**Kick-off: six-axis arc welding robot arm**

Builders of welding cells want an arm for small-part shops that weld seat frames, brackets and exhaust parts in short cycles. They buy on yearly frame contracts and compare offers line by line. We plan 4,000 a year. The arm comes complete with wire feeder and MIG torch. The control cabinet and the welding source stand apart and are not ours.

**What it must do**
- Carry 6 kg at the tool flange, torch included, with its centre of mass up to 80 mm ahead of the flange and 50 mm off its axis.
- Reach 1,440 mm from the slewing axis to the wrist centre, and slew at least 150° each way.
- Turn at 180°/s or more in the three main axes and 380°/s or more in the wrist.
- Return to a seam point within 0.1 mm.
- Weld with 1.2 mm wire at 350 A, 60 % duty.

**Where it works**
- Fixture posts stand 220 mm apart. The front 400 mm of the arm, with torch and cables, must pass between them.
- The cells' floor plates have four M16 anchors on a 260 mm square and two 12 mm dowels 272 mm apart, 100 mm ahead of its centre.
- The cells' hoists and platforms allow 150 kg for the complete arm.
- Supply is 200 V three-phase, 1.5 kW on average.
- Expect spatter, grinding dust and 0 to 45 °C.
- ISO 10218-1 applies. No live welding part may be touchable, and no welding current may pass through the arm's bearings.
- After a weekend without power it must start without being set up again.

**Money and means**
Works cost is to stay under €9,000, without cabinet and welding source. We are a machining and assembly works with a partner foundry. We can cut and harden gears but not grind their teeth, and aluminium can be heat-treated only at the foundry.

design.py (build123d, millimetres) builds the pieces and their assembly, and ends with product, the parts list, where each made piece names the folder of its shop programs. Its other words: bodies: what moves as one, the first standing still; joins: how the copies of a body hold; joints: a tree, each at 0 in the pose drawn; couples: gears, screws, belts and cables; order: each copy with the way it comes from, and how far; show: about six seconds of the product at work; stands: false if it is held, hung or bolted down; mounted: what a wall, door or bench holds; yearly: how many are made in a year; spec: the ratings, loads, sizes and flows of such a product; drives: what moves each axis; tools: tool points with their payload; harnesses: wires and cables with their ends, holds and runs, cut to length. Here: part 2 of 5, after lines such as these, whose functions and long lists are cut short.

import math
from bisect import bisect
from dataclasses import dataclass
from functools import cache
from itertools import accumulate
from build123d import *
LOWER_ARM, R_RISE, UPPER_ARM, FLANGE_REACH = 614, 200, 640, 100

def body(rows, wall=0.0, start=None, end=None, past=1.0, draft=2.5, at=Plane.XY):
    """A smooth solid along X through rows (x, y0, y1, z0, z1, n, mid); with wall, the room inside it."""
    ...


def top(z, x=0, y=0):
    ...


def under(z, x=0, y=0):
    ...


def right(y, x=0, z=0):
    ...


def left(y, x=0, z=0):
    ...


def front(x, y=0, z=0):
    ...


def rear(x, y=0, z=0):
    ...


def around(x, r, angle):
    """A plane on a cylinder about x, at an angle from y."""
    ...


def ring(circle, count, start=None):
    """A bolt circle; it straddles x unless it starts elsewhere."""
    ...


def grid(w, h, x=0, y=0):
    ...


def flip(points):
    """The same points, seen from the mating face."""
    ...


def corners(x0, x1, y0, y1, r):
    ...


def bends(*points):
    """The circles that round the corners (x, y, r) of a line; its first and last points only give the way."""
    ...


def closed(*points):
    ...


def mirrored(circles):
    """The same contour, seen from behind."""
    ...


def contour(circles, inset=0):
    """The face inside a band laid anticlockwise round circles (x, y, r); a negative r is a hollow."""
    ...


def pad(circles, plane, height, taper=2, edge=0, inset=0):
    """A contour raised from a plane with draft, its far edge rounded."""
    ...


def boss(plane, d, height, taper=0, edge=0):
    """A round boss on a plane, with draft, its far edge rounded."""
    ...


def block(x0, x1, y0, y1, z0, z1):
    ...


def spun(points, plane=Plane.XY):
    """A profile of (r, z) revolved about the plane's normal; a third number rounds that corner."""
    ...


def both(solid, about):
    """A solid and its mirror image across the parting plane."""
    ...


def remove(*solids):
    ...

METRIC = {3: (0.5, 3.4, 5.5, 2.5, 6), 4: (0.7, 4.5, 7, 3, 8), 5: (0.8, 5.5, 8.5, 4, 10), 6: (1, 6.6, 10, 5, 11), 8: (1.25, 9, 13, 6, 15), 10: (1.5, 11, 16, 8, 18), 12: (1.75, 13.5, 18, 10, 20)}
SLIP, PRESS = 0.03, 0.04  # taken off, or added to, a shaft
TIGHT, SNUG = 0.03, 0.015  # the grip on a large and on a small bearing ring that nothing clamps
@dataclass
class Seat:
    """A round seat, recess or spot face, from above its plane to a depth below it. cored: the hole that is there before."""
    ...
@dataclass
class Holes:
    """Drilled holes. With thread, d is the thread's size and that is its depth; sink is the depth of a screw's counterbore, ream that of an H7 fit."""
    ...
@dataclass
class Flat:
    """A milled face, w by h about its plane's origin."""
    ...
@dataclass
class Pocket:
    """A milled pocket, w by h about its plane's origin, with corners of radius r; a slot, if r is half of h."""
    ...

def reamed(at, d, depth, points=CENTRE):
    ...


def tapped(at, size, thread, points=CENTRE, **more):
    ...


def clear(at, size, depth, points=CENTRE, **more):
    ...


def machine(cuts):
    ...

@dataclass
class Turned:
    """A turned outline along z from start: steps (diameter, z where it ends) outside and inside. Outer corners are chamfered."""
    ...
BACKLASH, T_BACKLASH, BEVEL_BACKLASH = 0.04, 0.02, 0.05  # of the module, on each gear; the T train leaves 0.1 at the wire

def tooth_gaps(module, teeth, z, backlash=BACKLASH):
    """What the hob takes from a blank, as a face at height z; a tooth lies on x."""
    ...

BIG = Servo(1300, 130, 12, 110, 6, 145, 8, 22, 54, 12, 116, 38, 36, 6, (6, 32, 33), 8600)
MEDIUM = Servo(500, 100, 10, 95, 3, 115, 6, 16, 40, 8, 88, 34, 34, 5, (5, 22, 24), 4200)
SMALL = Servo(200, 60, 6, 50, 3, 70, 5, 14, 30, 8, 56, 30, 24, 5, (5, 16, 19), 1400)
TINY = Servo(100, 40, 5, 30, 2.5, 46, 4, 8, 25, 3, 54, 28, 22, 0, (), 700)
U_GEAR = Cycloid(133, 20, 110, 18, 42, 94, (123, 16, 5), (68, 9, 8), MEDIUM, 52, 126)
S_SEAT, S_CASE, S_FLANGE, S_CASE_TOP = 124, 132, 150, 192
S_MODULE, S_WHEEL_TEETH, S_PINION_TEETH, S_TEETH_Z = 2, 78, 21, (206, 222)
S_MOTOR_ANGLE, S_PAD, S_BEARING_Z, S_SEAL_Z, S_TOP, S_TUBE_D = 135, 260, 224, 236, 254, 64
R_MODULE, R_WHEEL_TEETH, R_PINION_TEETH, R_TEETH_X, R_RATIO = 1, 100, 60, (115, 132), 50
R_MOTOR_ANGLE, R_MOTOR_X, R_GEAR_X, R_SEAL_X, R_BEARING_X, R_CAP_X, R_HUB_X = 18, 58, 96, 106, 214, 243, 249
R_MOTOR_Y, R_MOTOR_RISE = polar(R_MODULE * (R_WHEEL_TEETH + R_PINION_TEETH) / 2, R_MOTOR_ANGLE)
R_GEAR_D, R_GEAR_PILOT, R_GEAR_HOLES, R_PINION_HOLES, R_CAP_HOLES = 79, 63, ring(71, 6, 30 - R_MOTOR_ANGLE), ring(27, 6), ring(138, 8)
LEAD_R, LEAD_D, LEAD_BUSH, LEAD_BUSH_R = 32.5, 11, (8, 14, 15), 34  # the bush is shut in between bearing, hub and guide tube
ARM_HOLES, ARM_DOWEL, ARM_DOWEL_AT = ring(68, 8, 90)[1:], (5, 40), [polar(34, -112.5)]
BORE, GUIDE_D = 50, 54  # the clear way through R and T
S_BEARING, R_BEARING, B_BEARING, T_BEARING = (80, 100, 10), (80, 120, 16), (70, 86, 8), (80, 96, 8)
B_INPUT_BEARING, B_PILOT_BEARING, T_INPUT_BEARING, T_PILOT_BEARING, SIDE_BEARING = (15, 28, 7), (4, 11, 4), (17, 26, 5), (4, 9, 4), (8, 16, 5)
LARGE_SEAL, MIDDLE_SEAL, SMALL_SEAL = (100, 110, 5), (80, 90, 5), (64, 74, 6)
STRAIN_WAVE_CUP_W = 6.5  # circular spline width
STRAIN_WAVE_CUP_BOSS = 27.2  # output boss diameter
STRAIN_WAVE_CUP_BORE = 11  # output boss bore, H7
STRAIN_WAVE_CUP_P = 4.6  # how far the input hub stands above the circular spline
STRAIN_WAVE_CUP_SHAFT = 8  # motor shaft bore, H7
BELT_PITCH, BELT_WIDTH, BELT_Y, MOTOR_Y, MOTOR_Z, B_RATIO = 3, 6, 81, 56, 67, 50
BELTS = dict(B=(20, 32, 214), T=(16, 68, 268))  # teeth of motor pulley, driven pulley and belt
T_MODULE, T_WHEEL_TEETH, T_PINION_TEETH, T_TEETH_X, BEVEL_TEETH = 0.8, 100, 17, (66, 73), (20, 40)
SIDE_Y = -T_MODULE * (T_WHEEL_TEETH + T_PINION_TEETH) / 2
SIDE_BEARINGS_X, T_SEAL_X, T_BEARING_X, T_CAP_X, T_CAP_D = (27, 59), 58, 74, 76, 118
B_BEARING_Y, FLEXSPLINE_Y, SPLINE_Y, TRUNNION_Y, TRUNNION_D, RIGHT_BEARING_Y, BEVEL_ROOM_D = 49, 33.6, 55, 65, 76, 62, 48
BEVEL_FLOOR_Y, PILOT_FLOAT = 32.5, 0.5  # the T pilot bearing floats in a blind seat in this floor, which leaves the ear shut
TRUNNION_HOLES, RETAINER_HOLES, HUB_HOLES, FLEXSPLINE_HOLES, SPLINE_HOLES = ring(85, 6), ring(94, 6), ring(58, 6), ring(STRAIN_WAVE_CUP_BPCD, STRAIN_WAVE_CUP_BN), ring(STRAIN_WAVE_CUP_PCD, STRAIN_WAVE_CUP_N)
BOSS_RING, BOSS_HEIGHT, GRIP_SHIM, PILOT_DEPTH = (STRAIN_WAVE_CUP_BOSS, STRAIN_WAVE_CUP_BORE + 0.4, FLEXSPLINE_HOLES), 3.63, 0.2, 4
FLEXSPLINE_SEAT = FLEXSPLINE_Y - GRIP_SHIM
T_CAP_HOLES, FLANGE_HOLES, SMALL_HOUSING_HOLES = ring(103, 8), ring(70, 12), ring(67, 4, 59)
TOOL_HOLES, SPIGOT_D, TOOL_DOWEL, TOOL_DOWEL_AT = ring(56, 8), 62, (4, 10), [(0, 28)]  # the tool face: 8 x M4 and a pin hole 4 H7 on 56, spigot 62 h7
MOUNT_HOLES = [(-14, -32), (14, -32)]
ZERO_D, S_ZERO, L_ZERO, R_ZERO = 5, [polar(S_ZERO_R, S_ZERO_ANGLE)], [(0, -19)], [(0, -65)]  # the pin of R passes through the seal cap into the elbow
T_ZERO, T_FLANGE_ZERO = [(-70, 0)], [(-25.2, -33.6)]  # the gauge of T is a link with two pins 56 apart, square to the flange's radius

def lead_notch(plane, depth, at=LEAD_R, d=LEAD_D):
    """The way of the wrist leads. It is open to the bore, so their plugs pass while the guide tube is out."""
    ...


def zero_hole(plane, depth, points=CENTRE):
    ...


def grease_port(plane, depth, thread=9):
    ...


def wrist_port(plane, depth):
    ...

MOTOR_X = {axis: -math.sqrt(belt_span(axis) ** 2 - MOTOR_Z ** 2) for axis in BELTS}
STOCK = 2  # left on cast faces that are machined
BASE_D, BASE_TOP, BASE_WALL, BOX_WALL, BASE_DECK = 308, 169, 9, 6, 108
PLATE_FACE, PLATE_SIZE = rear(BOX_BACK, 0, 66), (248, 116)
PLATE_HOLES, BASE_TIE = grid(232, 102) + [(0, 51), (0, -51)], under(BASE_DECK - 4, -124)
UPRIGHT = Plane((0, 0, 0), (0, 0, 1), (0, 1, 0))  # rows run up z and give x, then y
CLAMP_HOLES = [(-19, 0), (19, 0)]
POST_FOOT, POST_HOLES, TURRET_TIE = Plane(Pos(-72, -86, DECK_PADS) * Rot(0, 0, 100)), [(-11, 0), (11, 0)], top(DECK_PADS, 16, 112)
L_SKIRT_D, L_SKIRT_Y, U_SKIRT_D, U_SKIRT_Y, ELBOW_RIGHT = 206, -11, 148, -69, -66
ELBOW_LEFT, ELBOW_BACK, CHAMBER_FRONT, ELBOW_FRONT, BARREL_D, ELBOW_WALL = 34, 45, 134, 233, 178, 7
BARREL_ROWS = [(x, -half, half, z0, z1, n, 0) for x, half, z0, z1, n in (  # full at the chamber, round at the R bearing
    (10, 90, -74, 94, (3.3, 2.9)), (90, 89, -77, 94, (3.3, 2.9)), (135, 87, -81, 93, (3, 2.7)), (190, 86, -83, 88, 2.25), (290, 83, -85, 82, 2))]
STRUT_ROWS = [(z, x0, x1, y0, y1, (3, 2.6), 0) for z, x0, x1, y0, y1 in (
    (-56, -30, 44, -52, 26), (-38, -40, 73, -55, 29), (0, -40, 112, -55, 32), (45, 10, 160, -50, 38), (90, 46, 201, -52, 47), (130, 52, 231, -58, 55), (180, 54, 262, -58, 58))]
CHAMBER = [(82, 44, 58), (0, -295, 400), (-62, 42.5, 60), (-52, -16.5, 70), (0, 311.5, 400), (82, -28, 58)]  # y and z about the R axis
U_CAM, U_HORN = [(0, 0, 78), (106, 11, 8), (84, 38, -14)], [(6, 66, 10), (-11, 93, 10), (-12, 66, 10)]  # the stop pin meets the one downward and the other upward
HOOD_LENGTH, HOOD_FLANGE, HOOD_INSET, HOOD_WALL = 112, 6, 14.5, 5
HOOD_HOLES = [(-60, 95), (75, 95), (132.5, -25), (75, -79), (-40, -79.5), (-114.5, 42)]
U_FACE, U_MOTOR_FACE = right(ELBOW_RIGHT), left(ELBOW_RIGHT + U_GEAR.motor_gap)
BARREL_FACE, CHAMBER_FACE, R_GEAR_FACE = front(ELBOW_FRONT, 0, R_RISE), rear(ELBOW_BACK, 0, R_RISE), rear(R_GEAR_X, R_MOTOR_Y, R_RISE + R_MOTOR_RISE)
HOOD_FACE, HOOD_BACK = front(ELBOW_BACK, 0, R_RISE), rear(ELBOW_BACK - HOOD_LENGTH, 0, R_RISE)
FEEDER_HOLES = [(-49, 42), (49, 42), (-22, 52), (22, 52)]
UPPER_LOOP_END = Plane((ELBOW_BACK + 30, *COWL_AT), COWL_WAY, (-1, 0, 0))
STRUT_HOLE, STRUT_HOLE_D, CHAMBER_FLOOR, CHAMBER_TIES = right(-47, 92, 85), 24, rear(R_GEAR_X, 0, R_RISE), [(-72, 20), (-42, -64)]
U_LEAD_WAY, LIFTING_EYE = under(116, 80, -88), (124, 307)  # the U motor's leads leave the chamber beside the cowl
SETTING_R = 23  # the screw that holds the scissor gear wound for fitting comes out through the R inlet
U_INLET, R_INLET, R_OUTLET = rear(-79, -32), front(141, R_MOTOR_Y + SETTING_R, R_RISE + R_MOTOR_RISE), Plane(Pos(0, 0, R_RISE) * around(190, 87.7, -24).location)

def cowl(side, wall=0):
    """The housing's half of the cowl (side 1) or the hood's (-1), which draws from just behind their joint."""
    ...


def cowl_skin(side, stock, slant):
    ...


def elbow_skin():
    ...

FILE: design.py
@cache
def elbow_rooms():
    """The cable chamber with the R gear room, the hollow of the strut, and the rooms of the U reducer and motor."""
    with BuildPart() as gears:
        add(body(BARREL_ROWS, ELBOW_WALL, draft=0, at=top(R_RISE)) & block(113, 206, -100, 100, 0, 400))
        fillet(gears.faces().filter_by(Axis.X).edges(), 5)
    with BuildPart() as chamber:
        add(pad(CHAMBER, HOOD_FACE.offset(-25), R_GEAR_X + 10 - ELBOW_BACK + 25, 0, 10, inset=14))
        remove(boss(CHAMBER_FLOOR.offset(-12), 112, 12 + STOCK, 5), boss(R_GEAR_FACE.offset(-12), 90, 12 + STOCK, 5))
        remove(*(CHAMBER_FLOOR * boss(top(-12, u, v), 17, 12 + STOCK, 5) for u, v in CHAMBER_TIES))
        add([gears.part, spun([(0, 80), (40, 80), (40, 200), (51, 200), (51, 260), (0, 260)], front(0, 0, R_RISE))])
        add(boss(front(80, R_MOTOR_Y, R_RISE + R_MOTOR_RISE), R_GEAR_PILOT - 5, 40))
        add(boss(front(110, R_MOTOR_Y, R_RISE + R_MOTOR_RISE), 68, 25, edge=4))
        add(cowl(1, HOOD_WALL).split(UPPER_LOOP_END.offset(STOCK)))
    with BuildPart() as strut:
        floor = STRUT_HOLE.origin.Y + ELBOW_WALL
        add(body(STRUT_ROWS, 11, draft=0, at=UPRIGHT) & block(0, 196, floor, 100, 0, 115))
        remove(boss(right(100), 162, 200))
        add(pad(closed((100, 34, 8), (164, 103, 8), (72, 103, 8), (72, 58, 20)), right(80), 80 - floor, 0, 3))  # the window on the motor's side
    with BuildPart() as motor_side:
        add(spun([(0, -70), (U_GEAR.body_d / 2 - 3, -70), (U_GEAR.body_d / 2 - 3, -34), (MEDIUM.pilot / 2 - 3, -30), (MEDIUM.pilot / 2 - 3, STOCK),
                  (70, STOCK), (72, 70), (0, 70)], U_MOTOR_FACE))
    return [chamber.part, strut.part, motor_side.part]


ELBOW_CUTS = [Seat(U_FACE, 160, cored=100), Seat(U_FACE, U_GEAR.body_d, U_GEAR.back + 2, cored=86, above=0, lead=1), tapped(U_FACE, 5, 17, ring(*U_GEAR.case_holes[:2])),
              Seat(STRUT_HOLE, 30, above=8), Holes(STRUT_HOLE, STRUT_HOLE_D, ELBOW_WALL + 2), Seat(right(ELBOW_RIGHT, 82), 76),
              Seat(U_MOTOR_FACE, 136, cored=86), Seat(U_FACE.offset(-U_GEAR.back - 2), MEDIUM.pilot, 35, cored=86, above=0, lead=0.5), tapped(U_MOTOR_FACE, 6, 13, ring(MEDIUM.circle, 4)),
              Seat(BARREL_FACE, BARREL_D, cored=98), Seat(BARREL_FACE, 108, 30, cored=98, above=0),
              Seat(BARREL_FACE, R_BEARING[1], ELBOW_FRONT - R_BEARING_X, cored=106, above=0, lead=0.5), tapped(BARREL_FACE, 5, 12, R_CAP_HOLES), reamed(BARREL_FACE, ZERO_D, 7, R_ZERO),
              Flat(rear(ELBOW_BACK, 9, R_RISE + 9), 274, 198), Flat(rear(ELBOW_BACK, -138, 160), 100, 144), tapped(CHAMBER_FACE, 5, 10, flip(HOOD_HOLES)),
              Seat(UPPER_LOOP_END, 39), tapped(UPPER_LOOP_END, 6, 8),
              Seat(CHAMBER_FLOOR, 16, points=CHAMBER_TIES), tapped(CHAMBER_FLOOR, 5, 8, CHAMBER_TIES),
              Seat(R_GEAR_FACE, R_GEAR_D + 5, cored=54), Seat(R_GEAR_FACE, R_GEAR_PILOT, 18, cored=54, above=0, lead=0.5),
              Seat(CHAMBER_FLOOR, 96, cored=76), Seat(CHAMBER_FLOOR, 84, 19, cored=76, above=0),
              Seat(CHAMBER_FLOOR, MIDDLE_SEAL[1], R_SEAL_X + MIDDLE_SEAL[2] - R_GEAR_X, cored=80, lead=0.5)]
ELBOW_JIG = [tapped(R_GEAR_FACE, 4, 10, R_GEAR_HOLES), Holes(right(-14, *LIFTING_EYE), 14, 29), Holes(U_LEAD_WAY, 18, 36), zero_hole(front(112.5, -58, U_CAM[1][1]), 5),
             grease_port(U_INLET, 33), grease_port(R_INLET, 11), grease_port(R_OUTLET, 13, 11)]


def make_elbow_housing():
    with BuildPart() as housing:
        add(elbow_skin())
        remove(*elbow_rooms())
        machine(ELBOW_CUTS + ELBOW_JIG)
    return housing.part


@cache
def hood_skin():
    with BuildPart() as skin:
        add(pad(mirrored(CHAMBER), CHAMBER_FACE.offset(-1), HOOD_FLANGE + 1, 3, 2))
        add(pad(mirrored(CHAMBER), CHAMBER_FACE, HOOD_LENGTH, edge=14, inset=HOOD_INSET))
        add(cowl_skin(-1, 1, 0.3))
    return skin.part


@cache
def hood_rooms():
    with BuildPart() as room:
        add(pad(mirrored(CHAMBER), CHAMBER_FACE.offset(-1), HOOD_LENGTH + 1 - HOOD_WALL, edge=9, inset=HOOD_INSET + HOOD_WALL))
        add(cowl(-1, HOOD_WALL).split(CHAMBER_FACE.offset(-1)))
        remove(*(boss(front(ELBOW_BACK - HOOD_LENGTH, u, R_RISE - v), 16, 11, 5, 2) for u, v in FEEDER_HOLES))
        add(boss(HOOD_BACK.offset(-10), GUIDE_D + 5, 10, 3))
    return [room.part]


HOOD_CUTS = [Flat(front(ELBOW_BACK, -23, R_RISE), 340, 222, 2), clear(HOOD_FACE, 5, HOOD_FLANGE + 1, HOOD_HOLES),
             Flat(Plane(HOOD_BACK.location * Pos(0, 52)), 132, 44, 2), tapped(HOOD_BACK, 6, 13, FEEDER_HOLES), Seat(HOOD_BACK, GUIDE_D + 16, cored=GUIDE_D, above=2)]


def make_elbow_hood():
    with BuildPart() as hood:
        add(hood_skin())
        remove(*hood_rooms())
        machine(HOOD_CUTS)
    return hood.part


# ---------------------------------------------------------------- upper arm and its covers
ARM_BACK, ARM_HEADS, ARM_HALF, FORK_HALF, COLLAR_D, RIM = -394, -374, 72, 59, 140, 5
COVER_HEIGHT, COVER_WALL, COVER_EDGE = 17, 2.5, 8
GASKET, GASKET_WIDTH, COVER_Y = 1, 4, ARM_HALF + 0.8  # each cover squeezes its gasket by a fifth
LEAD_WAY_Z, LEAD_WAY_D = 40, 19
TUBE_SCREW_X, TUBE_SCREW_ANGLE, TUBE_DOG = -383, -67.5, 1.5  # a short dog point keys the guide tube
TUBE_SCREW_FACE = around(TUBE_SCREW_X, COLLAR_D / 2, TUBE_SCREW_ANGLE)
ARM_OUTLINE = [(0, 0, 55), *bends((-5, 54), (-52, 50, 70), (-205, 98, 300), (-385, 111, 48), (-391, 6, 15), (-325, 2, 30), (-290, 16, 60), (-66, -27.5, 30), (-34, -44))]
MOUTH = closed((-150, -6, 10), (-312, 16, 45), (-376, -84, 5), (-150, -84, 5))
FORK_PLAN = closed((90, FORK_HALF, 8), (-80, FORK_HALF, 30), (-128, 45, 60), (-236, 43, 38), (-236, -43, 38), (-128, -45, 60), (-80, -FORK_HALF, 30), (90, -FORK_HALF, 8))
COVER_HOLES = [(-33, 47), (-132, 69), (-228, 92.5), (-335, 101), (-382.5, 48), (-345, 9), (-240, 12), (-165, -3), (-90, -17.5)]


@cache
def upper_arm_skin():
    with BuildPart() as collar:
        add(boss(front(ARM_BACK - STOCK), COLLAR_D, 150))
        remove(both(pad(MOUTH, right(0), 80, -1.5), Plane.XZ))
    with BuildPart() as skin:
        add(both(pad(ARM_OUTLINE, right(0), ARM_HALF + STOCK, 1.5, inset=-2), Plane.XZ))
        add(collar.part)
    return skin.part


@cache
def belt_room():
    """The shallow room for the belt on the right side; the left one is its mirror image."""
    rim, height = left(-ARM_HALF - STOCK), ARM_HALF + STOCK
    with BuildPart() as room:
        add(pad(mirrored(ARM_OUTLINE), rim, height - 51, 2, 3, RIM) & pad(corners(-420, -130, -140, 60, 10), rim, 40, 8))
        add(pad(mirrored(ARM_OUTLINE), rim, height - TRUNNION_Y - 1, 2, 2, RIM + 0.5) & pad(corners(-160, -54, -140, 60, 10), rim, 40, 8))
        add(pad(mirrored(ARM_OUTLINE), rim, height - 58, 2, 2, RIM + 0.25) & pad(corners(-150, -104, -140, 60, 10), rim, 40, 8))
        remove(*(boss(right(-45, x, z), 13, height - 45, 2) for x, z in COVER_HOLES))
        remove(pad(corners(MOTOR_X["T"] - 26, MOTOR_X["B"] + 26, 0, 43, 6), right(-45), MOTOR_Y + STOCK - 45))
        remove(pad(corners(-400, -300, -20, 24, 6), right(-45), 10))
    return room.part


@cache
def upper_arm_rooms():
    """The way of the torch cable, a tunnel that opens into the fork, and the motor room above it."""
    with BuildPart() as way:
        add(pad(FORK_PLAN, top(-90), 220, 0))
        add(boss(rear(-170, 0, -8), 97, -170 - ARM_HEADS, edge=1) & block(-400, -225, -60, 60, -90, 60))
        add(boss(rear(-180, 0, -4), 82, 60))
        add([boss(rear(-360), BORE, 60), boss(left(0), TRUNNION_D - 6, ARM_HALF + 12), boss(right(0), B_BEARING[1] - 6, ARM_HALF + 12)])
        remove(boss(front(ARM_HEADS - 1, 0, LEAD_WAY_Z), LEAD_WAY_D + 9, 17, 2, 4))  # shuts the leads' way off from the tunnel
    motors = both(pad(closed((-247, 44, 6), (-247, 95, 6), (-345, 96, 6), (-378, 82, 10), (-376, 44, 6)), right(0), 60, -2), Plane.XZ)
    return [way.part, motors.fuse(belt_room(), belt_room().mirror(Plane.XZ))]


MOUNT_FACES = dict(B=left(MOTOR_Y, MOTOR_X["B"], MOTOR_Z), T=right(-MOTOR_Y, MOTOR_X["T"], MOTOR_Z))
UPPER_ARM_CUTS = [Flat(left(ARM_HALF, -170, 28), 470, 180), Flat(right(-ARM_HALF, -170, 28), 470, 180),
                  tapped(left(ARM_HALF), 4, 9, flip(COVER_HOLES)), tapped(right(-ARM_HALF), 4, 9, COVER_HOLES),
                  Seat(left(ARM_HALF), 97, ARM_HALF - TRUNNION_Y, cored=68, above=0), Seat(left(TRUNNION_Y), TRUNNION_D, 10, cored=68, above=0, lead=0.5), tapped(left(TRUNNION_Y), 4, 10, TRUNNION_HOLES),
                  Seat(right(-ARM_HALF), 102, 2, cored=78, above=0), Seat(right(2 - ARM_HALF), B_BEARING[1], B_BEARING[2] + 0.1, cored=78, above=0, lead=0.5),
                  Seat(right(2 - ARM_HALF), B_BEARING[1] - 3, 15, cored=78, above=0), tapped(right(2 - ARM_HALF), 3, 7, RETAINER_HOLES),
                  Flat(left(MOTOR_Y, MOTOR_X["B"], 38), 60, 24), tapped(MOUNT_FACES["B"], 4, 9, flip(MOUNT_HOLES)),
                  Flat(right(-MOTOR_Y, MOTOR_X["T"], 38), 60, 24), tapped(MOUNT_FACES["T"], 4, 9, MOUNT_HOLES),
                  Seat(rear(ARM_BACK), COLLAR_D + 6, cored=46), Seat(rear(ARM_BACK), LARGE_SEAL[0], 3, cored=46, above=0, lead=0.5), Seat(rear(ARM_BACK), GUIDE_D + 0.4, 24, cored=46, above=0),
                  clear(rear(ARM_BACK), 5, 24, flip(ARM_HOLES)), Seat(rear(ARM_BACK, 0, LEAD_WAY_Z), LEAD_WAY_D, 31, above=0), lead_notch(Plane(rear(ARM_BACK).location * Rot(0, 0, 180)), 11),
                  reamed(rear(ARM_BACK), ARM_DOWEL[0], 14, flip(ARM_DOWEL_AT)), reamed(rear(ARM_BACK), ZERO_D, 36, flip(R_ZERO))]
UPPER_ARM_JIG = [clear(TUBE_SCREW_FACE, 6, 30), tapped(TUBE_SCREW_FACE.offset(-30), 6, 15), zero_hole(top(55.4, 0, 64), 4)]


def make_upper_arm():
    with BuildPart() as arm:
        add(upper_arm_skin())
        remove(*upper_arm_rooms())
        machine(UPPER_ARM_CUTS + UPPER_ARM_JIG)
    return arm.part


@cache
def cover_shapes(side):
    """Outside and inside of a belt cover, its rim on z = 0; side is 1 on the right and -1 on the left."""
    outline, holes = (ARM_OUTLINE, COVER_HOLES) if side > 0 else (mirrored(ARM_OUTLINE), flip(COVER_HOLES))
    beyond = contour(outline, -4).outer_wire()
    notches = [[(u, v, 4.5), (p.X, p.Y, 5.5)] for u, v in holes for p in beyond.closest_points((u, v, 0))[:1]]
    with BuildPart() as outside:
        add(pad(outline, Plane.XY, COVER_HEIGHT, 4, COVER_EDGE))
        remove(*(pad(notch, top(3), COVER_HEIGHT, -3) for notch in notches))
        remove(*(boss(top(0, u, v), 4.5, 3, -3) for u, v in holes))
    with BuildPart() as inside:
        add(pad(outline, Plane.XY, COVER_HEIGHT - COVER_WALL, 4, COVER_EDGE - COVER_WALL, COVER_WALL))
        remove(*(pad(notch, Plane.XY, COVER_HEIGHT, -3, inset=-2) for notch in notches))
    return outside.part, inside.part


def belt_cover(side):
    with BuildPart() as cover:
        add(cover_shapes(side)[0])
        remove(cover_shapes(side)[1])
    return cover.part


def make_right_cover():
    return belt_cover(1)


def make_left_cover():
    return belt_cover(-1)


def gasket_blank():
    with BuildSketch() as blank:
        add(contour(ARM_OUTLINE) - contour(ARM_OUTLINE, GASKET_WIDTH))
        with Locations(*COVER_HOLES):
            Circle(5.5)
            Circle(METRIC[4][1] / 2, mode=Mode.SUBTRACT)
        add(contour(ARM_OUTLINE), mode=Mode.INTERSECT)
    return blank.sketch


def make_cover_gasket():
    with BuildPart() as gasket:
        extrude(gasket_blank(), amount=GASKET)
    return gasket.part


# ---------------------------------------------------------------- wrist body
EAR_IN, EAR_OUT, EAR_R, DRUM_D, DRUM_BACK, DRUM_FACE = 25, 58, 50, 128, 50, 93
EAR_PORTS = [rear(-EAR_R, 39), rear(-EAR_R, -37), under(-EAR_R, 0, -37)]  # grease: the inlet of the B reducer, then inlet and outlet of the bevel gears
DRUM_PORTS = [around(69, DRUM_D / 2 + 2, angle) for angle in (135, 315)]  # and those of the T spur gears


@cache
def wrist_skin():
    with BuildPart() as skin:
        add(both(pad([(0, 0, EAR_R), (64, -14, 10), (64, 14, 10)], right(0), EAR_OUT + STOCK, 0, 6), Plane.XZ))
        remove(both(pad(corners(-80, DRUM_BACK + 6, -EAR_IN, EAR_IN, 10), top(0), 70, -2), Plane.XY))
        add(spun([(0, DRUM_BACK - 4), (DRUM_D / 2, DRUM_BACK + 4, 13), (DRUM_D / 2, DRUM_FACE + STOCK), (0, DRUM_FACE + STOCK)], front(0)))
        add([boss(face.offset(-7), 29, 7, 47) for face in DRUM_PORTS])  # the bosses round the grease plugs
        add(both(pad(corners(62, DRUM_FACE + 1.5, -80, -40, 5), top(0), 21, 3, 3.5), Plane.XY))  # the block over the T pinion
    return skin.part


@cache
def wrist_rooms():
    return [spun([(0, 36), (29, 36), (29, 66), (39, 66), (39, T_CAP_X + STOCK), (T_CAP_D / 2 - 3, T_CAP_X + STOCK), (T_CAP_D / 2 - 2, 115), (0, 115)], front(0)),
            spun([(0, FLEXSPLINE_Y + STOCK), (20, FLEXSPLINE_Y + STOCK, 2), (21, 47), (38, 47, 2), (39, 76), (0, 76)], left(0)), boss(left(-76), BEVEL_ROOM_D - 4, 76 - BEVEL_FLOOR_Y - STOCK, 1, 2)]


WRIST_CUTS = [Flat(front(DRUM_FACE, -8), 156, 140), Seat(front(DRUM_FACE), T_CAP_D, DRUM_FACE - T_CAP_X, cored=74, above=0, lead=0.5),
              Seat(front(T_CAP_X), T_BEARING[1], T_CAP_X - T_BEARING_X, cored=74, above=0, lead=0.3), Seat(front(T_BEARING_X), 90, 10, cored=56, above=0),
              Seat(front(T_SEAL_X + SMALL_SEAL[2]), SMALL_SEAL[1], SMALL_SEAL[2], cored=56, above=0, lead=0.5), Seat(front(T_SEAL_X), 66, 3, cored=56, above=0),
              Holes(front(T_CAP_X, SIDE_Y), 13.5, 58), Seat(front(T_CAP_X, SIDE_Y), 17, 12, above=0),
              Seat(front(T_CAP_X - 12, SIDE_Y), SIDE_BEARING[1] - SNUG, T_CAP_X - 12 - SIDE_BEARINGS_X[0], above=0, lead=0.3), tapped(front(T_CAP_X), 3, 7, T_CAP_HOLES),
              Seat(left(EAR_OUT), 148, cored=76, above=7), Seat(left(EAR_OUT), B_BEARING[1] - TIGHT, EAR_OUT - B_BEARING_Y, cored=74, above=0, lead=0.5), Seat(left(B_BEARING_Y), 81, 4, cored=40, above=0),
              Seat(left(B_BEARING_Y - 4), 46, B_BEARING_Y - 4 - FLEXSPLINE_SEAT, above=0), tapped(left(FLEXSPLINE_SEAT), 3, FLEXSPLINE_SEAT - EAR_IN + 1.6, FLEXSPLINE_HOLES),
              Seat(left(FLEXSPLINE_SEAT), STRAIN_WAVE_CUP_BORE, PILOT_DEPTH, above=0, lead=0.3),
              Seat(right(-EAR_OUT - 4), 148, cored=128, above=19), Seat(right(-EAR_OUT), 148, cored=42), Seat(right(-EAR_OUT), BEVEL_ROOM_D, EAR_OUT - BEVEL_FLOOR_Y, above=0, lead=0.5), tapped(right(-EAR_OUT), 4, 10, HUB_HOLES),
              Seat(right(-BEVEL_FLOOR_Y), T_PILOT_BEARING[1], T_PILOT_BEARING[2] + PILOT_FLOAT, above=0, lead=0.3),
              Pocket(Plane(right(-BEVEL_FLOOR_Y, 11.9).location * Rot(0, 0, 90)), 24, 12, 5, 2.6),  # clears the rim of the bevel wheel
              reamed(front(DRUM_FACE), ZERO_D, 6, T_ZERO)]
WRIST_JIG = [*(wrist_port(face, 28) for face in EAR_PORTS), *(wrist_port(face, 22) for face in DRUM_PORTS), zero_hole(top(EAR_R, 0, 36), 6)]


def make_wrist_body():
    with BuildPart() as wrist:
        add(wrist_skin())
        remove(*wrist_rooms())
        machine(WRIST_CUTS + WRIST_JIG)
    return wrist.part


# ---------------------------------------------------------------- S drive
S_TUBE = Turned(BASE_DECK, [(S_TUBE_D + 2 * PRESS, S_SEAT), (S_TUBE_D + 3, S_SEAT + 4), (S_TUBE_D, S_TOP - 2)], [(58, S_TOP - 2)], 0.8)
S_PINION = Turned(S_TEETH_Z[0] - 1, [(S_MODULE * (S_PINION_TEETH + 2), S_TEETH_Z[1] + 1), (35, S_PAD - BIG.collar)], [(BIG.shaft + SLIP, S_PAD - BIG.collar)])
S_KEYWAY = (BIG.key[0], BIG.shaft / 2 + 2.8)  # ISO 773: width, and depth from the axis


def make_s_cable_tube():
    with BuildPart() as tube:
        revolve(S_TUBE.sketch(), Axis.Z)
    return tube.part


def make_s_pinion():
    with BuildPart() as pinion:
        revolve(S_PINION.sketch(), Axis.Z)
        extrude(tooth_gaps(S_MODULE, S_PINION_TEETH, S_PINION.start), amount=S_PINION.outside[0][1] - S_PINION.start, dir=(0, 0, 1), mode=Mode.SUBTRACT)
        remove(block(0, S_KEYWAY[1], -S_KEYWAY[0] / 2, S_KEYWAY[0] / 2, S_PINION.start, S_PAD))
    return pinion.part


# ---------------------------------------------------------------- R drive
R_BEARING_FRONT, GUIDE_SEAT = R_BEARING_X + R_BEARING[2], GUIDE_D + 0.2
R_SHAFT_END = R_BEARING_FRONT - 3.5  # shaft and hub share the bearing's bore
NIP = 0.1  # under the flange of a cap, so that it always presses on the bearing ring
R_SHAFT = Turned(R_SEAL_X - 3, [(MIDDLE_SEAL[0], R_TEETH_X[0]), (R_MODULE * (R_WHEEL_TEETH + 2), R_TEETH_X[1]), (86, R_BEARING_X), (R_BEARING[0], R_SHAFT_END)],
                 [(74, R_BEARING_X - 4), (GUIDE_SEAT, R_SHAFT_END)], 0.6)
R_SHAFT_CUTS = [Holes(top(R_SHAFT_END), 5, 18, ARM_HOLES, 13), reamed(top(R_SHAFT_END), ARM_DOWEL[0], 9, ARM_DOWEL_AT), lead_notch(top(R_SHAFT_END), 17)]
R_HUB = Turned(R_SHAFT_END + 0.5, [(R_BEARING[0] - 0.02, R_BEARING_FRONT), (92, R_BEARING_FRONT + 2), (LARGE_SEAL[0] - SLIP, R_HUB_X)], [(GUIDE_SEAT, R_HUB_X)], 0.6)
R_HUB_BACK = Plane(under(R_HUB.start).location * Rot(0, 0, 180))
R_HUB_CUTS = [clear(under(R_HUB.start), 5, 22.5, flip(ARM_HOLES)), reamed(under(R_HUB.start), ARM_DOWEL[0], 23, flip(ARM_DOWEL_AT)),
              lead_notch(R_HUB_BACK, R_BEARING_FRONT + LEAD_BUSH[2] - R_HUB.start, LEAD_BUSH_R, LEAD_BUSH[1]), lead_notch(R_HUB_BACK, 22.5)]
R_CAP = Turned(R_BEARING_FRONT, [(R_BEARING[1] - 2 * SLIP, ELBOW_FRONT + NIP), (154, R_CAP_X)], [(107, R_CAP_X - 6), (LARGE_SEAL[1], R_CAP_X)])
R_CAP_CUTS = [clear(top(R_CAP_X), 5, 10.5, R_CAP_HOLES, sink=5.5), Holes(top(R_CAP_X), ZERO_D + 1, 10.5, R_ZERO)]
# The pinion is a scissor gear: five springs hold its halves on opposite flanks, against the weight of the wrist and its rated load
R_OUTPUT_X, SCISSOR_X, SCISSOR_HUB, SCISSOR_PLAY, SCISSOR_FLOAT = 112, 120, 35, 0.05, 0.2
SCISSOR_TURN = math.degrees(2 * BACKLASH / R_PINION_TEETH)  # each half is turned onto its flank
SPRING_WIRE, SPRING_D, SPRING_COILS, SPRING_FITTED, SPRING_FREE, SPRING_R = 1.2, 6, 6, 12, 15, 22
SPRING_PLACES, SETTING_HOLE = [Rot(0, 0, 72 * k) * Pos(0, SPRING_R, SCISSOR_X) for k in range(5)], [(0, -SETTING_R)]
R_PINION = Turned(R_OUTPUT_X, [(SCISSOR_HUB - 2 * SCISSOR_PLAY, SCISSOR_X), (R_MODULE * (R_PINION_TEETH + 2), R_TEETH_X[1])], [(12, R_TEETH_X[1])])
R_SCISSOR = Turned(R_OUTPUT_X + SCISSOR_FLOAT, [(R_MODULE * (R_PINION_TEETH + 2), SCISSOR_X)], [(SCISSOR_HUB, SCISSOR_X)])
PINION_POCKETS, SCISSOR_POCKETS = ([Pocket(Plane(Rot(0, 0, -way * SCISSOR_TURN) * place * side(0, way * (SPRING_FREE - SPRING_FITTED) / 2).location), SPRING_FREE, 7.5, 1, SPRING_D / 2 + 0.1) for place in SPRING_PLACES]
                                   for side, way in ((under, 1), (top, -1)))
R_PINION_CUTS = [clear(top(R_TEETH_X[1]), 5, 20.5, R_PINION_HOLES, sink=8), clear(top(R_TEETH_X[1]), 3, 12.5, SETTING_HOLE), *PINION_POCKETS]
R_SCISSOR_CUTS = [tapped(top(SCISSOR_X), 3, 9, SETTING_HOLE), *SCISSOR_POCKETS]
R_ADAPTER = Turned(R_MOTOR_X, [(82, R_GEAR_X - 10)], [(SMALL.pilot, R_GEAR_X - 23), (60, R_GEAR_X - 10)])
R_MOTOR_TURN = R_MOTOR_ANGLE + 15
R_ADAPTER_CUTS = [clear(under(R_MOTOR_X), 4, 28.5, R_GEAR_HOLES, sink=6), tapped(under(R_MOTOR_X), 5, 11, ring(SMALL.circle, 4, 90 - R_MOTOR_TURN))]
GUIDE = Turned(ELBOW_BACK - HOOD_LENGTH - 9, [(GUIDE_D, UPPER_ARM + ARM_HEADS)], [(BORE, UPPER_ARM + ARM_HEADS)], 0.7)
GUIDE_JIG = [Holes(Plane(Rot(0, 0, TUBE_SCREW_ANGLE) * front(GUIDE_D / 2, 0, UPPER_ARM + TUBE_SCREW_X).location), 4.2, 3)]


def make_r_shaft():
    with BuildPart() as shaft:
        revolve(R_SHAFT.sketch(), Axis.Z)
        extrude(tooth_gaps(R_MODULE, R_WHEEL_TEETH, R_TEETH_X[0]), amount=R_TEETH_X[1] - R_TEETH_X[0], dir=(0, 0, 1), mode=Mode.SUBTRACT)
        machine(R_SHAFT_CUTS)
    return shaft.part

def make_r_hub():
    with BuildPart() as hub:
        revolve(R_HUB.sketch(), Axis.Z)
        machine(R_HUB_CUTS)
    return hub.part


def make_r_seal_cap():
    with BuildPart() as cap:
        revolve(R_CAP.sketch(), Axis.Z)
        machine(R_CAP_CUTS)
    return cap.part


def make_r_pinion():
    with BuildPart() as pinion:
        revolve(R_PINION.sketch(), Axis.Z)
        extrude(tooth_gaps(R_MODULE, R_PINION_TEETH, SCISSOR_X), amount=R_TEETH_X[1] - SCISSOR_X, dir=(0, 0, 1), mode=Mode.SUBTRACT)
        machine(R_PINION_CUTS)
    return pinion.part


def make_r_scissor_gear():
    with BuildPart() as gear:
        revolve(R_SCISSOR.sketch(), Axis.Z)
        extrude(tooth_gaps(R_MODULE, R_PINION_TEETH, R_SCISSOR.start), amount=SCISSOR_X - R_SCISSOR.start, dir=(0, 0, 1), mode=Mode.SUBTRACT)
        machine(R_SCISSOR_CUTS)
    return gear.part


def make_scissor_spring():
    with BuildPart() as spring:
        Cylinder(SPRING_D / 2, SPRING_FITTED, align=(Align.CENTER, Align.CENTER, Align.MIN))
        Hole(SPRING_D / 2 - SPRING_WIRE)
    return spring.part


def make_r_motor_adapter():
    with BuildPart() as adapter:
        revolve(R_ADAPTER.sketch(), Axis.Z)
        machine(R_ADAPTER_CUTS)
    return adapter.part


def make_guide_tube():
    with BuildPart() as tube:
        revolve(GUIDE.sketch(), Axis.Z)
        machine(GUIDE_JIG)
    return tube.part


# ---------------------------------------------------------------- B drive, with z the distance from the arm's middle
GENERATOR_Y = SPLINE_Y + STRAIN_WAVE_CUP_W + STRAIN_WAVE_CUP_P
# The motor pulleys guide the belts between their rims; the driven pulleys have none, and are wider, so that each belt finds its own track
PULLEY_FACE, BETWEEN_RIMS = BELT_WIDTH + 4, BELT_WIDTH + 1
PULLEY_Y, RIMS_Y = ((BELT_Y - width / 2, BELT_Y + width / 2) for width in (PULLEY_FACE, BETWEEN_RIMS))
PULLEY_SEAT, PULLEY_RECESS = (PULLEY_Y[0] + 1, PULLEY_Y[1] - 2), dict(B=20, T=36)  # the recess takes the shaft's shoulder, and on T clears the pivot hub
B_INPUT_Y, B_PILOT_Y, FLEXSPLINE_HEADS = GENERATOR_Y + 1, 43.5, 42  # the input shaft has a bearing on each side of the wave generator; the inner one floats in the pilot
B_INPUT_SHOULDER, PULLEY_BORE, PULLEY_GROOVE, PITCH_LINE = B_INPUT_Y + B_INPUT_BEARING[2], 12, (2, 1.3), 0.38
TRUNNION = Turned(B_BEARING_Y - 2, [(B_BEARING[0] + TIGHT, B_BEARING_Y + B_BEARING[2]), (TRUNNION_D - 2 * SLIP, TRUNNION_Y), (94, TRUNNION_Y + 4)], [(45, SPLINE_Y), (60, TRUNNION_Y + 4)])
TRUNNION_CUTS = [clear(top(TRUNNION_Y + 4), 4, 4.5, TRUNNION_HOLES), tapped(top(TRUNNION_Y + 4), 3, 7.5, SMALL_HOUSING_HOLES), tapped(under(B_BEARING_Y - 2), 3, 9, SPLINE_HOLES),
                 tapped(top(TRUNNION_Y + 4), 4, 5.5, ring(85, 2, 0))]  # the last are for jacking screws
SMALL_HOUSING = Turned(TRUNNION_Y + 0.5, [(60 - SLIP, TRUNNION_Y + 4), (74, B_INPUT_SHOULDER)], [(25, B_INPUT_Y), (B_INPUT_BEARING[1] - SNUG, B_INPUT_SHOULDER)])
B_OUTLET, B_PLATE, B_PLATE_RING = top(B_INPUT_SHOULDER, 22), 1.5, (74, 25, SMALL_HOUSING_HOLES)
SMALL_HOUSING_CUTS = [clear(top(B_INPUT_SHOULDER), 3, 6, SMALL_HOUSING_HOLES), wrist_port(B_OUTLET, 11)]
B_THREAD, B_THREAD_END, B_RELIEF = 6, SPLINE_Y + 0.5, (4.6, 2)
B_SHAFT = Turned(B_PILOT_Y, [(B_PILOT_BEARING[0] + 0.005, B_PILOT_Y + B_PILOT_BEARING[2]), (B_THREAD, B_THREAD_END), (STRAIN_WAVE_CUP_SHAFT - SLIP, B_INPUT_Y + 2 * NIP),
                                   (B_INPUT_BEARING[0], B_INPUT_SHOULDER), (18, PULLEY_SEAT[0]), (PULLEY_BORE + PRESS, PULLEY_SEAT[1])])
PULLER_HOLES = dict(B=[], T=[tapped(top(PULLEY_Y[1]), 4, PULLEY_FACE + 1, ring(26, 2))])
PULLEYS = {axis: Turned(PULLEY_Y[0], [(round(teeth * BELT_PITCH / math.pi - 2 * PITCH_LINE, 2), PULLEY_Y[1])], [(PULLEY_RECESS[axis], PULLEY_SEAT[0]), (PULLEY_BORE, PULLEY_Y[1])], 0.3)
           for axis, (_, teeth, _) in BELTS.items()}
PILOT_TOP, PILOT_SHOULDER, PILOT_UNDERCUT = B_PILOT_Y + B_PILOT_BEARING[2], FLEXSPLINE_Y + BOSS_HEIGHT, (10.2, 1)
FLEXSPLINE_PILOT = Turned(FLEXSPLINE_SEAT - PILOT_DEPTH + 0.5, [(STRAIN_WAVE_CUP_BORE - 0.02, PILOT_SHOULDER), (STRAIN_WAVE_CUP_BOSS, PILOT_TOP)], chamfer=0.3)
FLEXSPLINE_PILOT_CUTS = [Seat(top(PILOT_TOP), B_PILOT_BEARING[1], B_PILOT_BEARING[2] + PILOT_FLOAT, above=0, lead=0.3),
                         clear(top(PILOT_TOP), 3, 10.7, FLEXSPLINE_HOLES, sink=PILOT_TOP - FLEXSPLINE_HEADS)]
MOUNT_THICKNESS = 5


def make_flexspline_pilot():
    with BuildPart() as pilot:
        revolve(FLEXSPLINE_PILOT.sketch(), Axis.Z)
        remove(boss(under(PILOT_SHOULDER), STRAIN_WAVE_CUP_BOSS, PILOT_UNDERCUT[1]) - boss(under(PILOT_SHOULDER), *PILOT_UNDERCUT))
        machine(FLEXSPLINE_PILOT_CUTS)
    return pilot.part


def make_b_trunnion():
    with BuildPart() as trunnion:
        revolve(TRUNNION.sketch(), Axis.Z)
        machine(TRUNNION_CUTS)
    return trunnion.part


def make_b_input_housing():
    with BuildPart() as housing:
        revolve(SMALL_HOUSING.sketch(), Axis.Z)
        machine(SMALL_HOUSING_CUTS)
    return housing.part


def make_b_input_shaft():
    with BuildPart() as shaft:
        revolve(B_SHAFT.sketch(), Axis.Z)
        remove(boss(under(B_THREAD_END), 2 * B_THREAD, B_RELIEF[1]) - boss(under(B_THREAD_END), *B_RELIEF))
    return shaft.part


def belt_grooves(teeth, z):
    """Round-bottomed grooves for a 3 mm pitch belt; one lies on x."""
    width, depth = PULLEY_GROOVE
    with BuildSketch(top(z)) as grooves:
        with PolarLocations(teeth * BELT_PITCH / math.tau - PITCH_LINE - depth + width, teeth):
            SlotOverall(2 * width, width)
    return grooves.sketch


def driven_pulley(axis):
    with BuildPart() as pulley:
        revolve(PULLEYS[axis].sketch(), Axis.Z)
        extrude(belt_grooves(BELTS[axis][1], PULLEY_Y[0]), amount=PULLEY_FACE, mode=Mode.SUBTRACT)
        machine(PULLER_HOLES[axis])
    return pulley.part


def make_b_pulley():
    return driven_pulley("B")


def make_t_pulley():
    return driven_pulley("T")


MOUNT_CUTS = [tapped(top(MOUNT_THICKNESS), TINY.screw, MOUNT_THICKNESS + 1.5, ring(TINY.circle, 2, 45))]


def mount_blank():
    with BuildSketch() as blank:
        with Locations((0, -8)):
            RectangleRounded(46, 62, 4)
        Circle(TINY.pilot / 2 + 0.15, mode=Mode.SUBTRACT)
        with Locations(*MOUNT_HOLES):
            SlotOverall(9, 4.6, mode=Mode.SUBTRACT)  # the slots tension the belt
    return blank.sketch


def make_motor_mount():
    with BuildPart() as mount:
        extrude(mount_blank(), amount=MOUNT_THICKNESS)
        machine(MOUNT_CUTS)
    return mount.part


# ---------------------------------------------------------------- T drive
# Each bevel gear is pinned to its shaft, and each shaft is located between two packs of shims.
# Foils moved from one pack to the other shift shaft and gear together, 0.3 either way in steps of 0.05, which sets the mesh
T_INPUT_Y, MESH_SHIM, PINION_WASHER, PINION_PIN_Y, WHEEL_SPACER = 68, 0.3, 0.5, 65.5, 8
T_INPUT_SHOULDER, PILOT_BEARING_Y = T_INPUT_Y + T_INPUT_BEARING[2], BEVEL_FLOOR_Y - T_PILOT_BEARING[2]
WHEEL_SHIMS_X = SIDE_BEARINGS_X[0] - MESH_SHIM, SIDE_BEARINGS_X[1] + SIDE_BEARING[2]
WHEEL_BACK = WHEEL_SHIMS_X[0] - WHEEL_SPACER
CIRCLIP_Y, CIRCLIP_GROOVE = T_INPUT_SHOULDER + MESH_SHIM, (27, 1.3)  # for a snap ring SB 26, which has no lugs
RIGHT_BEARING_OUT = RIGHT_BEARING_Y + B_BEARING[2]
PIVOT_HUB = Turned(EAR_OUT - 2.5, [(BEVEL_ROOM_D - SLIP, EAR_OUT), (75, RIGHT_BEARING_Y), (B_BEARING[0] + TIGHT, RIGHT_BEARING_OUT), (34, 76)], [(43, 66), (23, T_INPUT_Y - MESH_SHIM), (T_INPUT_BEARING[1], 76)], 0.3)
PIVOT_HUB_CUTS = [clear(top(RIGHT_BEARING_OUT), 4, 12.5, HUB_HOLES, sink=4.5)]
JOURNAL, CROSS_PIN, WHEEL_PIN_X = SIDE_BEARING[0] + 0.005, 2, 14.5  # the journals are k5
T_SHAFT = Turned(PILOT_BEARING_Y, [(T_PILOT_BEARING[0] + 0.005, BEVEL_FLOOR_Y), (5.8, BEVEL_FLOOR_Y + 2), (JOURNAL, T_INPUT_Y), (T_INPUT_BEARING[0], T_INPUT_SHOULDER),
                                   (19.5, PULLEY_SEAT[0]), (PULLEY_BORE + PRESS, PULLEY_SEAT[1])], chamfer=0.3)
SIDE_SHAFT = Turned(8, [(JOURNAL, WHEEL_SHIMS_X[1] + MESH_SHIM), (10.4, T_TEETH_X[0] - 1), (T_MODULE * (T_PINION_TEETH + 2), T_TEETH_X[1] - 0.3 - MESH_SHIM)], chamfer=0.3)
T_SHAFT_JIG, SIDE_SHAFT_JIG = ([Holes(front(SIDE_BEARING[0] / 2, 0, z), CROSS_PIN, 9)] for z in (PINION_PIN_Y, WHEEL_PIN_X))
SIDE_SLEEVE = Turned(SIDE_BEARINGS_X[0] + SIDE_BEARING[2], [(SIDE_BEARING[1] + PRESS, SIDE_BEARINGS_X[1])], [(13, SIDE_BEARINGS_X[1])], 0.3)
T_PILOT_D, T_PILOT_END = 56, 78  # centres the gear in the tool flange
T_GEAR = Turned(T_SEAL_X - 2, [(SMALL_SEAL[0], T_TEETH_X[0]), (T_MODULE * (T_WHEEL_TEETH + 2), T_TEETH_X[1]), (T_PILOT_D - 0.02, T_PILOT_END)], [(BORE, T_PILOT_END)])
T_GEAR_CUTS = [tapped(top(T_TEETH_X[1]), 3, 8, FLANGE_HOLES)]
T_BEARING_FRONT, FLANGE_FACE = T_BEARING_X + T_BEARING[2], FLANGE_REACH - 5
T_CAP = Turned(T_CAP_X + NIP, [(T_CAP_D - 2 * SLIP, DRUM_FACE)], [(T_BEARING[1], T_BEARING_FRONT), (92, DRUM_FACE - 5), (LARGE_SEAL[1], DRUM_FACE)])
T_CAP_CUTS = [clear(top(DRUM_FACE - 5), 3, 12.5, T_CAP_HOLES, sink=6)]
TOOL_FLANGE = Turned(T_BEARING_X + 2 * NIP, [(T_BEARING[0], T_BEARING_FRONT), (85, DRUM_FACE - 4.5), (LARGE_SEAL[0], FLANGE_FACE), (SPIGOT_D - SLIP, FLANGE_REACH)],
                     [(T_PILOT_D, T_PILOT_END + 0.5), (BORE, FLANGE_REACH)], 0.3)
TOOL_FLANGE_CUTS = [clear(top(FLANGE_FACE), 3, 21.5, FLANGE_HOLES, sink=8), tapped(top(FLANGE_REACH), 4, 9, TOOL_HOLES), reamed(top(FLANGE_REACH), TOOL_DOWEL[0], 6, TOOL_DOWEL_AT),
                    reamed(top(FLANGE_FACE), ZERO_D, 4, T_FLANGE_ZERO)]
SHIM_THICKNESS, SPACER_RING, RETAINER_THICKNESS, RETAINER_RING = 1, (85, T_PILOT_D + 0.3, FLANGE_HOLES), 2, (101.4, 82, RETAINER_HOLES)


def make_pivot_hub():
    with BuildPart() as hub:
        revolve(PIVOT_HUB.sketch(), Axis.Z)
        remove(boss(top(CIRCLIP_Y), *CIRCLIP_GROOVE))
        machine(PIVOT_HUB_CUTS)
    return hub.part


def make_t_input_shaft():
    with BuildPart() as shaft:
        revolve(T_SHAFT.sketch(), Axis.Z)
        machine(T_SHAFT_JIG)
    return shaft.part


def make_t_pinion_shaft():
    with BuildPart() as shaft:
        revolve(SIDE_SHAFT.sketch(), Axis.Z)
        extrude(tooth_gaps(T_MODULE, T_PINION_TEETH, T_TEETH_X[0] - 1, T_BACKLASH), amount=10, dir=(0, 0, 1), mode=Mode.SUBTRACT)
        machine(SIDE_SHAFT_JIG)
    return shaft.part


def make_bearing_sleeve():
    with BuildPart() as sleeve:
        revolve(SIDE_SLEEVE.sketch(), Axis.Z)
    return sleeve.part


def make_t_gear():
    with BuildPart() as gear:
        revolve(T_GEAR.sketch(), Axis.Z)
        extrude(tooth_gaps(T_MODULE, T_WHEEL_TEETH, T_TEETH_X[0], T_BACKLASH), amount=T_TEETH_X[1] - T_TEETH_X[0], dir=(0, 0, 1), mode=Mode.SUBTRACT)
        machine(T_GEAR_CUTS)
    return gear.part


def make_t_bearing_cap():
    with BuildPart() as cap:
        revolve(T_CAP.sketch(), Axis.Z)
        machine(T_CAP_CUTS)
    return cap.part


def make_tool_flange():
    with BuildPart() as flange:
        revolve(TOOL_FLANGE.sketch(), Axis.Z)
        machine(TOOL_FLANGE_CUTS)
    return flange.part


def flat_ring(outside, inside, holes):
    with BuildSketch() as blank:
        Circle(outside / 2)
        Circle(inside / 2, mode=Mode.SUBTRACT)
        with Locations(*holes):
            Circle(METRIC[3][1] / 2, mode=Mode.SUBTRACT)
    return blank.sketch


def make_t_spacer():
    with BuildPart() as spacer:
        extrude(flat_ring(*SPACER_RING), amount=SHIM_THICKNESS)
    return spacer.part


def b_plate_blank():
    with BuildSketch() as blank:
        add(flat_ring(*B_PLATE_RING))
        with Locations((B_OUTLET.origin.X, 0)):
            Circle(4, mode=Mode.SUBTRACT)
    return blank.sketch


def make_b_bearing_plate():
    with BuildPart() as plate:
        extrude(b_plate_blank(), amount=B_PLATE)
    return plate.part


def make_bearing_retainer():
    with BuildPart() as retainer:
        extrude(flat_ring(*RETAINER_RING), amount=RETAINER_THICKNESS)
    return retainer.part


# ---------------------------------------------------------------- sheet metal
SHEET, HATCH_SHEET, BRACKET = 4, 3, 5  # thickness of the connector plate, of its hatch and of the brackets
MAIN_SOCKETS, SOCKET_WINDOW, SOCKET_SCREWS = [(89, 0), (26, 0)], (35, 65), (32, 83)  # heavy-duty size 10B, with room for the hoods' levers
WELD_SOCKET, USER_SOCKET, GAS_SOCKET = (-32, -26, 22), (-66, -26, 20), (-94, -26, 12)  # place and hole
BOARD_AT, BOARD_SIZE, BOARD_THICKNESS, STANDOFF = (-60, 20), (88, 38), 1.6, 6
BOARD_HOLES, CELL_PEGS = grid(79, 29), [(-23.25, 14.5), (23.25, 2.5)]
SOCKET_HOLES = [p for u, v in MAIN_SOCKETS for p in grid(*SOCKET_SCREWS, u, v)]
HATCH_SIZE, HATCH_WINDOW, HATCH_SCREWS = (96, 60), (90, 40), (70, 50)
PLATE_CUTS = [tapped(top(SHEET), 4, SHEET + 1.5, SOCKET_HOLES), tapped(top(SHEET), 3, SHEET + 1.5, grid(*HATCH_SCREWS, *BOARD_AT))]
HATCH_CUTS = [tapped(top(HATCH_SHEET), 3, HATCH_SHEET + 1.5, BOARD_HOLES)]


def plate_blank():
    with BuildSketch() as blank:
        RectangleRounded(*PLATE_SIZE, 6)
        with Locations(*PLATE_HOLES):
            Circle(METRIC[5][1] / 2, mode=Mode.SUBTRACT)
        with Locations(*MAIN_SOCKETS):
            RectangleRounded(*SOCKET_WINDOW, 2, mode=Mode.SUBTRACT)
        with Locations(BOARD_AT):
            RectangleRounded(*HATCH_WINDOW, 1, mode=Mode.SUBTRACT)
        for u, v, d in (WELD_SOCKET, USER_SOCKET, GAS_SOCKET):
            with Locations((u, v)):
                Circle(d / 2 + 0.15, mode=Mode.SUBTRACT)
    return blank.sketch


def make_connector_plate():
    with BuildPart() as plate:
        extrude(plate_blank(), amount=SHEET)
        machine(PLATE_CUTS)
    return plate.part


def hatch_blank():
    with BuildSketch() as blank:
        RectangleRounded(*HATCH_SIZE, 6)
        with Locations(*grid(*HATCH_SCREWS)):
            Circle(METRIC[3][1] / 2, mode=Mode.SUBTRACT)
    return blank.sketch


def make_battery_hatch():
    with BuildPart() as hatch:
        extrude(hatch_blank(), amount=HATCH_SHEET)
        machine(HATCH_CUTS)
    return hatch.part


def make_battery_board():
    with BuildPart() as board:
        with BuildSketch():
            Rectangle(*BOARD_SIZE)
            with Locations(*BOARD_HOLES):
                Circle(1.6, mode=Mode.SUBTRACT)
            with Locations(*CELL_PEGS):
                Circle(1.3, mode=Mode.SUBTRACT)
        extrude(amount=BOARD_THICKNESS)
    return board.part


@dataclass
class Angle:
    """A bracket with square bends: a foot on z = 0 that runs to +y, a leg whose outer face is y = 0, and perhaps a tail that runs on from the foot to +y, flush with its +x edge, and is bent up at its end."""
    width: float
    foot: float
    foot_holes: list
    leg: list  # half widths and heights
    leg_holes: list = ()
    radius: float = 6
    foot_hole: float = METRIC[6][1]
    tail: tuple = ()  # width, y of its outer face, height

    def blanks(self):
        start, hole = BRACKET + self.radius, METRIC[6][1] / 2
        with BuildSketch() as foot:
            Polygon((-self.width / 2, start), (self.width / 2, start), (self.width / 2, self.foot), (-self.width / 2, self.foot), align=None)
            if self.tail:
                with Locations((self.width / 2, start)):
                    Rectangle(self.tail[0], self.tail[1] - 2 * start, align=(Align.MAX, Align.MIN))
            fillet(foot.vertices().filter_by(lambda v: abs(v.Y - self.foot) < 1), 5)
            with Locations(*self.foot_holes):
                Circle(self.foot_hole / 2, mode=Mode.SUBTRACT)
        side = [(self.width / 2, start), *self.leg]
        with BuildSketch() as leg:
            Polygon(*side, *[(-u, v) for u, v in side[::-1]], align=None)
            fillet(leg.vertices().filter_by(lambda v: v.Y > start + 1), 4)
            for place in self.leg_holes:
                with Locations(place):
                    Circle(hole, mode=Mode.SUBTRACT)
        return foot.sketch, leg.sketch

    def tail_blank(self):
        (width, _, height), start = self.tail, BRACKET + self.radius
        with BuildSketch() as tail:
            with Locations((self.width / 2, start)):
                Rectangle(width, height - start, align=(Align.MAX, Align.MIN))
            fillet(tail.vertices().group_by(Axis.Y)[-1], 4)
        return tail.sketch

    def bent(self):
        foot, leg = self.blanks()
        start = BRACKET + self.radius
        with BuildPart() as bracket:
            extrude(foot, amount=BRACKET)
            extrude(Plane.XZ * leg, amount=-BRACKET)
            with BuildSketch(right(start, 0, BRACKET / 2)):
                Rectangle(self.width, BRACKET)
            revolve(axis=Axis((0, start, start), (-1, 0, 0)), revolution_arc=90)
            if self.tail:
                width, face, _ = self.tail
                with BuildSketch(right(face - start, (self.width - width) / 2, BRACKET / 2)):
                    Rectangle(width, BRACKET)
                revolve(axis=Axis((0, face - start, start), (1, 0, 0)), revolution_arc=90)
                extrude(right(face) * self.tail_blank(), amount=BRACKET)
        return bracket.part


POST_BACK, POST_CLAMP_Z = 26, 62
POST = Angle(42, 38, [(u, v + POST_BACK) for u, v in POST_HOLES], [(21, 26), (27, 38), (27, 92), (15, 104), (15, 136)], [(0, 123)])
POST_CLAMP = Plane((0, BRACKET, POST_CLAMP_Z), (0, 0, 1), (0, 1, 0))
POST_CUTS = [tapped(POST_CLAMP, 5, BRACKET + 2, CLAMP_HOLES)]
SHELF_DROP, FEEDER_X, FEEDER_FEET = 81, -166, grid(70, 44)
INSULATION, BUSH_D, BUSH_FLANGE = 3, 8, 1.5  # a plate and four bushes keep the live feeder off the arm
SHELF = Angle(80, 148, [(v, ELBOW_BACK - HOOD_LENGTH - FEEDER_X + u) for u, v in FEEDER_FEET], [(40, 20), (60, 29), (60, 47)], [(u, SHELF_DROP - v) for u, v in FEEDER_HOLES],
              foot_hole=BUSH_D + 0.3, tail=(28, 222, 134))
# The tail grips the welding cable on the elbow, beside the way of the wire, so that the feeder's terminals carry nothing
SHELF_CLAMP = Plane(((SHELF.width - SHELF.tail[0]) / 2, SHELF.tail[1], SHELF_DROP + 25), (0, 0, 1), (0, 1, 0))
SHELF_CUTS = [tapped(SHELF_CLAMP, 5, BRACKET + 2, CLAMP_HOLES)]


def make_cable_post():
    with BuildPart() as post:
        add(POST.bent())
        machine(POST_CUTS)
    return post.part


def make_feeder_bracket():
    with BuildPart() as bracket:
        add(SHELF.bent())
        machine(SHELF_CUTS)
    return bracket.part


def insulator_blank():
    with BuildSketch() as blank:
        RectangleRounded(98, 78, 5)
        with Locations(*FEEDER_FEET):
            Circle(BUSH_D / 2 + 0.15, mode=Mode.SUBTRACT)
    return blank.sketch


def make_feeder_insulator():
    with BuildPart() as plate:
        extrude(insulator_blank(), amount=INSULATION)
    return plate.part


# Pressed on the heads of the feeder's foot screws, which are live; the wide mouth takes the washer
FEEDER_CAP = Turned(0, [(16, 9.8)])
FEEDER_CAP_CUTS = [Seat(under(0), 12.4, 1.8, above=0), Seat(under(0), METRIC[6][2] - 0.1, 7.8, above=0)]


def make_feeder_cap():
    with BuildPart() as cap:
        revolve(FEEDER_CAP.sketch(), Axis.Z)
        machine(FEEDER_CAP_CUTS)
    return cap.part


# ---------------------------------------------------------------- torch, with z from the tool face and y forward
MOUNT_D, MOUNT_DISC, COLLAR_Z, COLLAR_BORE, COLLAR_SLIT = 74, 11, (87, 126), 36, 2
COLLAR_HEADS, COLLAR_SCREWS = left(6), [(-24.5, -97), (-24.5, -116)]
SHELL_KEY, KEY_DOG = front(COLLAR_BORE / 2, 0, 106), (4, 3)  # a dog-point screw keys the shell in the collar
SENSOR_Z, NOSE_Z, HOLDER_Z, NECK_Z, CLAMP_Z, HOLDER_END, HOLDER_D = 128, 180, 212, 228, 238, 252, 32
NECK_D, NECK_BORE, NECK_CORNER, NECK_ANGLE, NECK_R, NECK_END, JACKET_D = 16, 8, 286, 28, 70, 46, 18
NECK_THREAD = (10, 13)
NECK_TANGENT = NECK_R * math.tan(math.radians(NECK_ANGLE / 2))
NECK_TIP = Pos(0, 0, NECK_CORNER) * Rot(NECK_ANGLE, 0, 0) * Pos(0, 0, NECK_END)
NIPPLE_Z, NIPPLE_THREAD = 24, (16, 14)  # M16 x 1
# The sensor plugs into body and neck holder, and a hollow screw draws each pair of contact faces shut without turning them.
# One dowel clocks the sensor on the mount, the other the neck holder on the sensor
PLUG_D, PLUG_LENGTH, PLUG_RING, PLUG_GROOVE = 16, 6, 13, (13.6, 2)
PLUG_RINGS_Z = SENSOR_Z - PLUG_LENGTH / 2, HOLDER_Z + PLUG_LENGTH / 2
DRAW_THREAD, DRAW_HEAD, DRAW_RELIEF, DRAW_KEY, KEY_PLAY = (10, 16), (14.5, 4.5), (8.5, 2), 5, 0.08  # M10 x 1; liner and gas pass through its hexagon socket
DRAW_SEAT, DRAW_DEPTH = NECK_Z - DRAW_HEAD[1] - HOLDER_Z, 12
DRAW_SEATS, PLUG_ENDS = ((under(SENSOR_Z - away), top(HOLDER_Z + away)) for away in (DRAW_SEAT, PLUG_LENGTH))
DRAW_SCREW = Turned(-DRAW_THREAD[1], [(DRAW_THREAD[0], 0), DRAW_HEAD], [(DRAW_KEY, DRAW_HEAD[1])], 0.3)
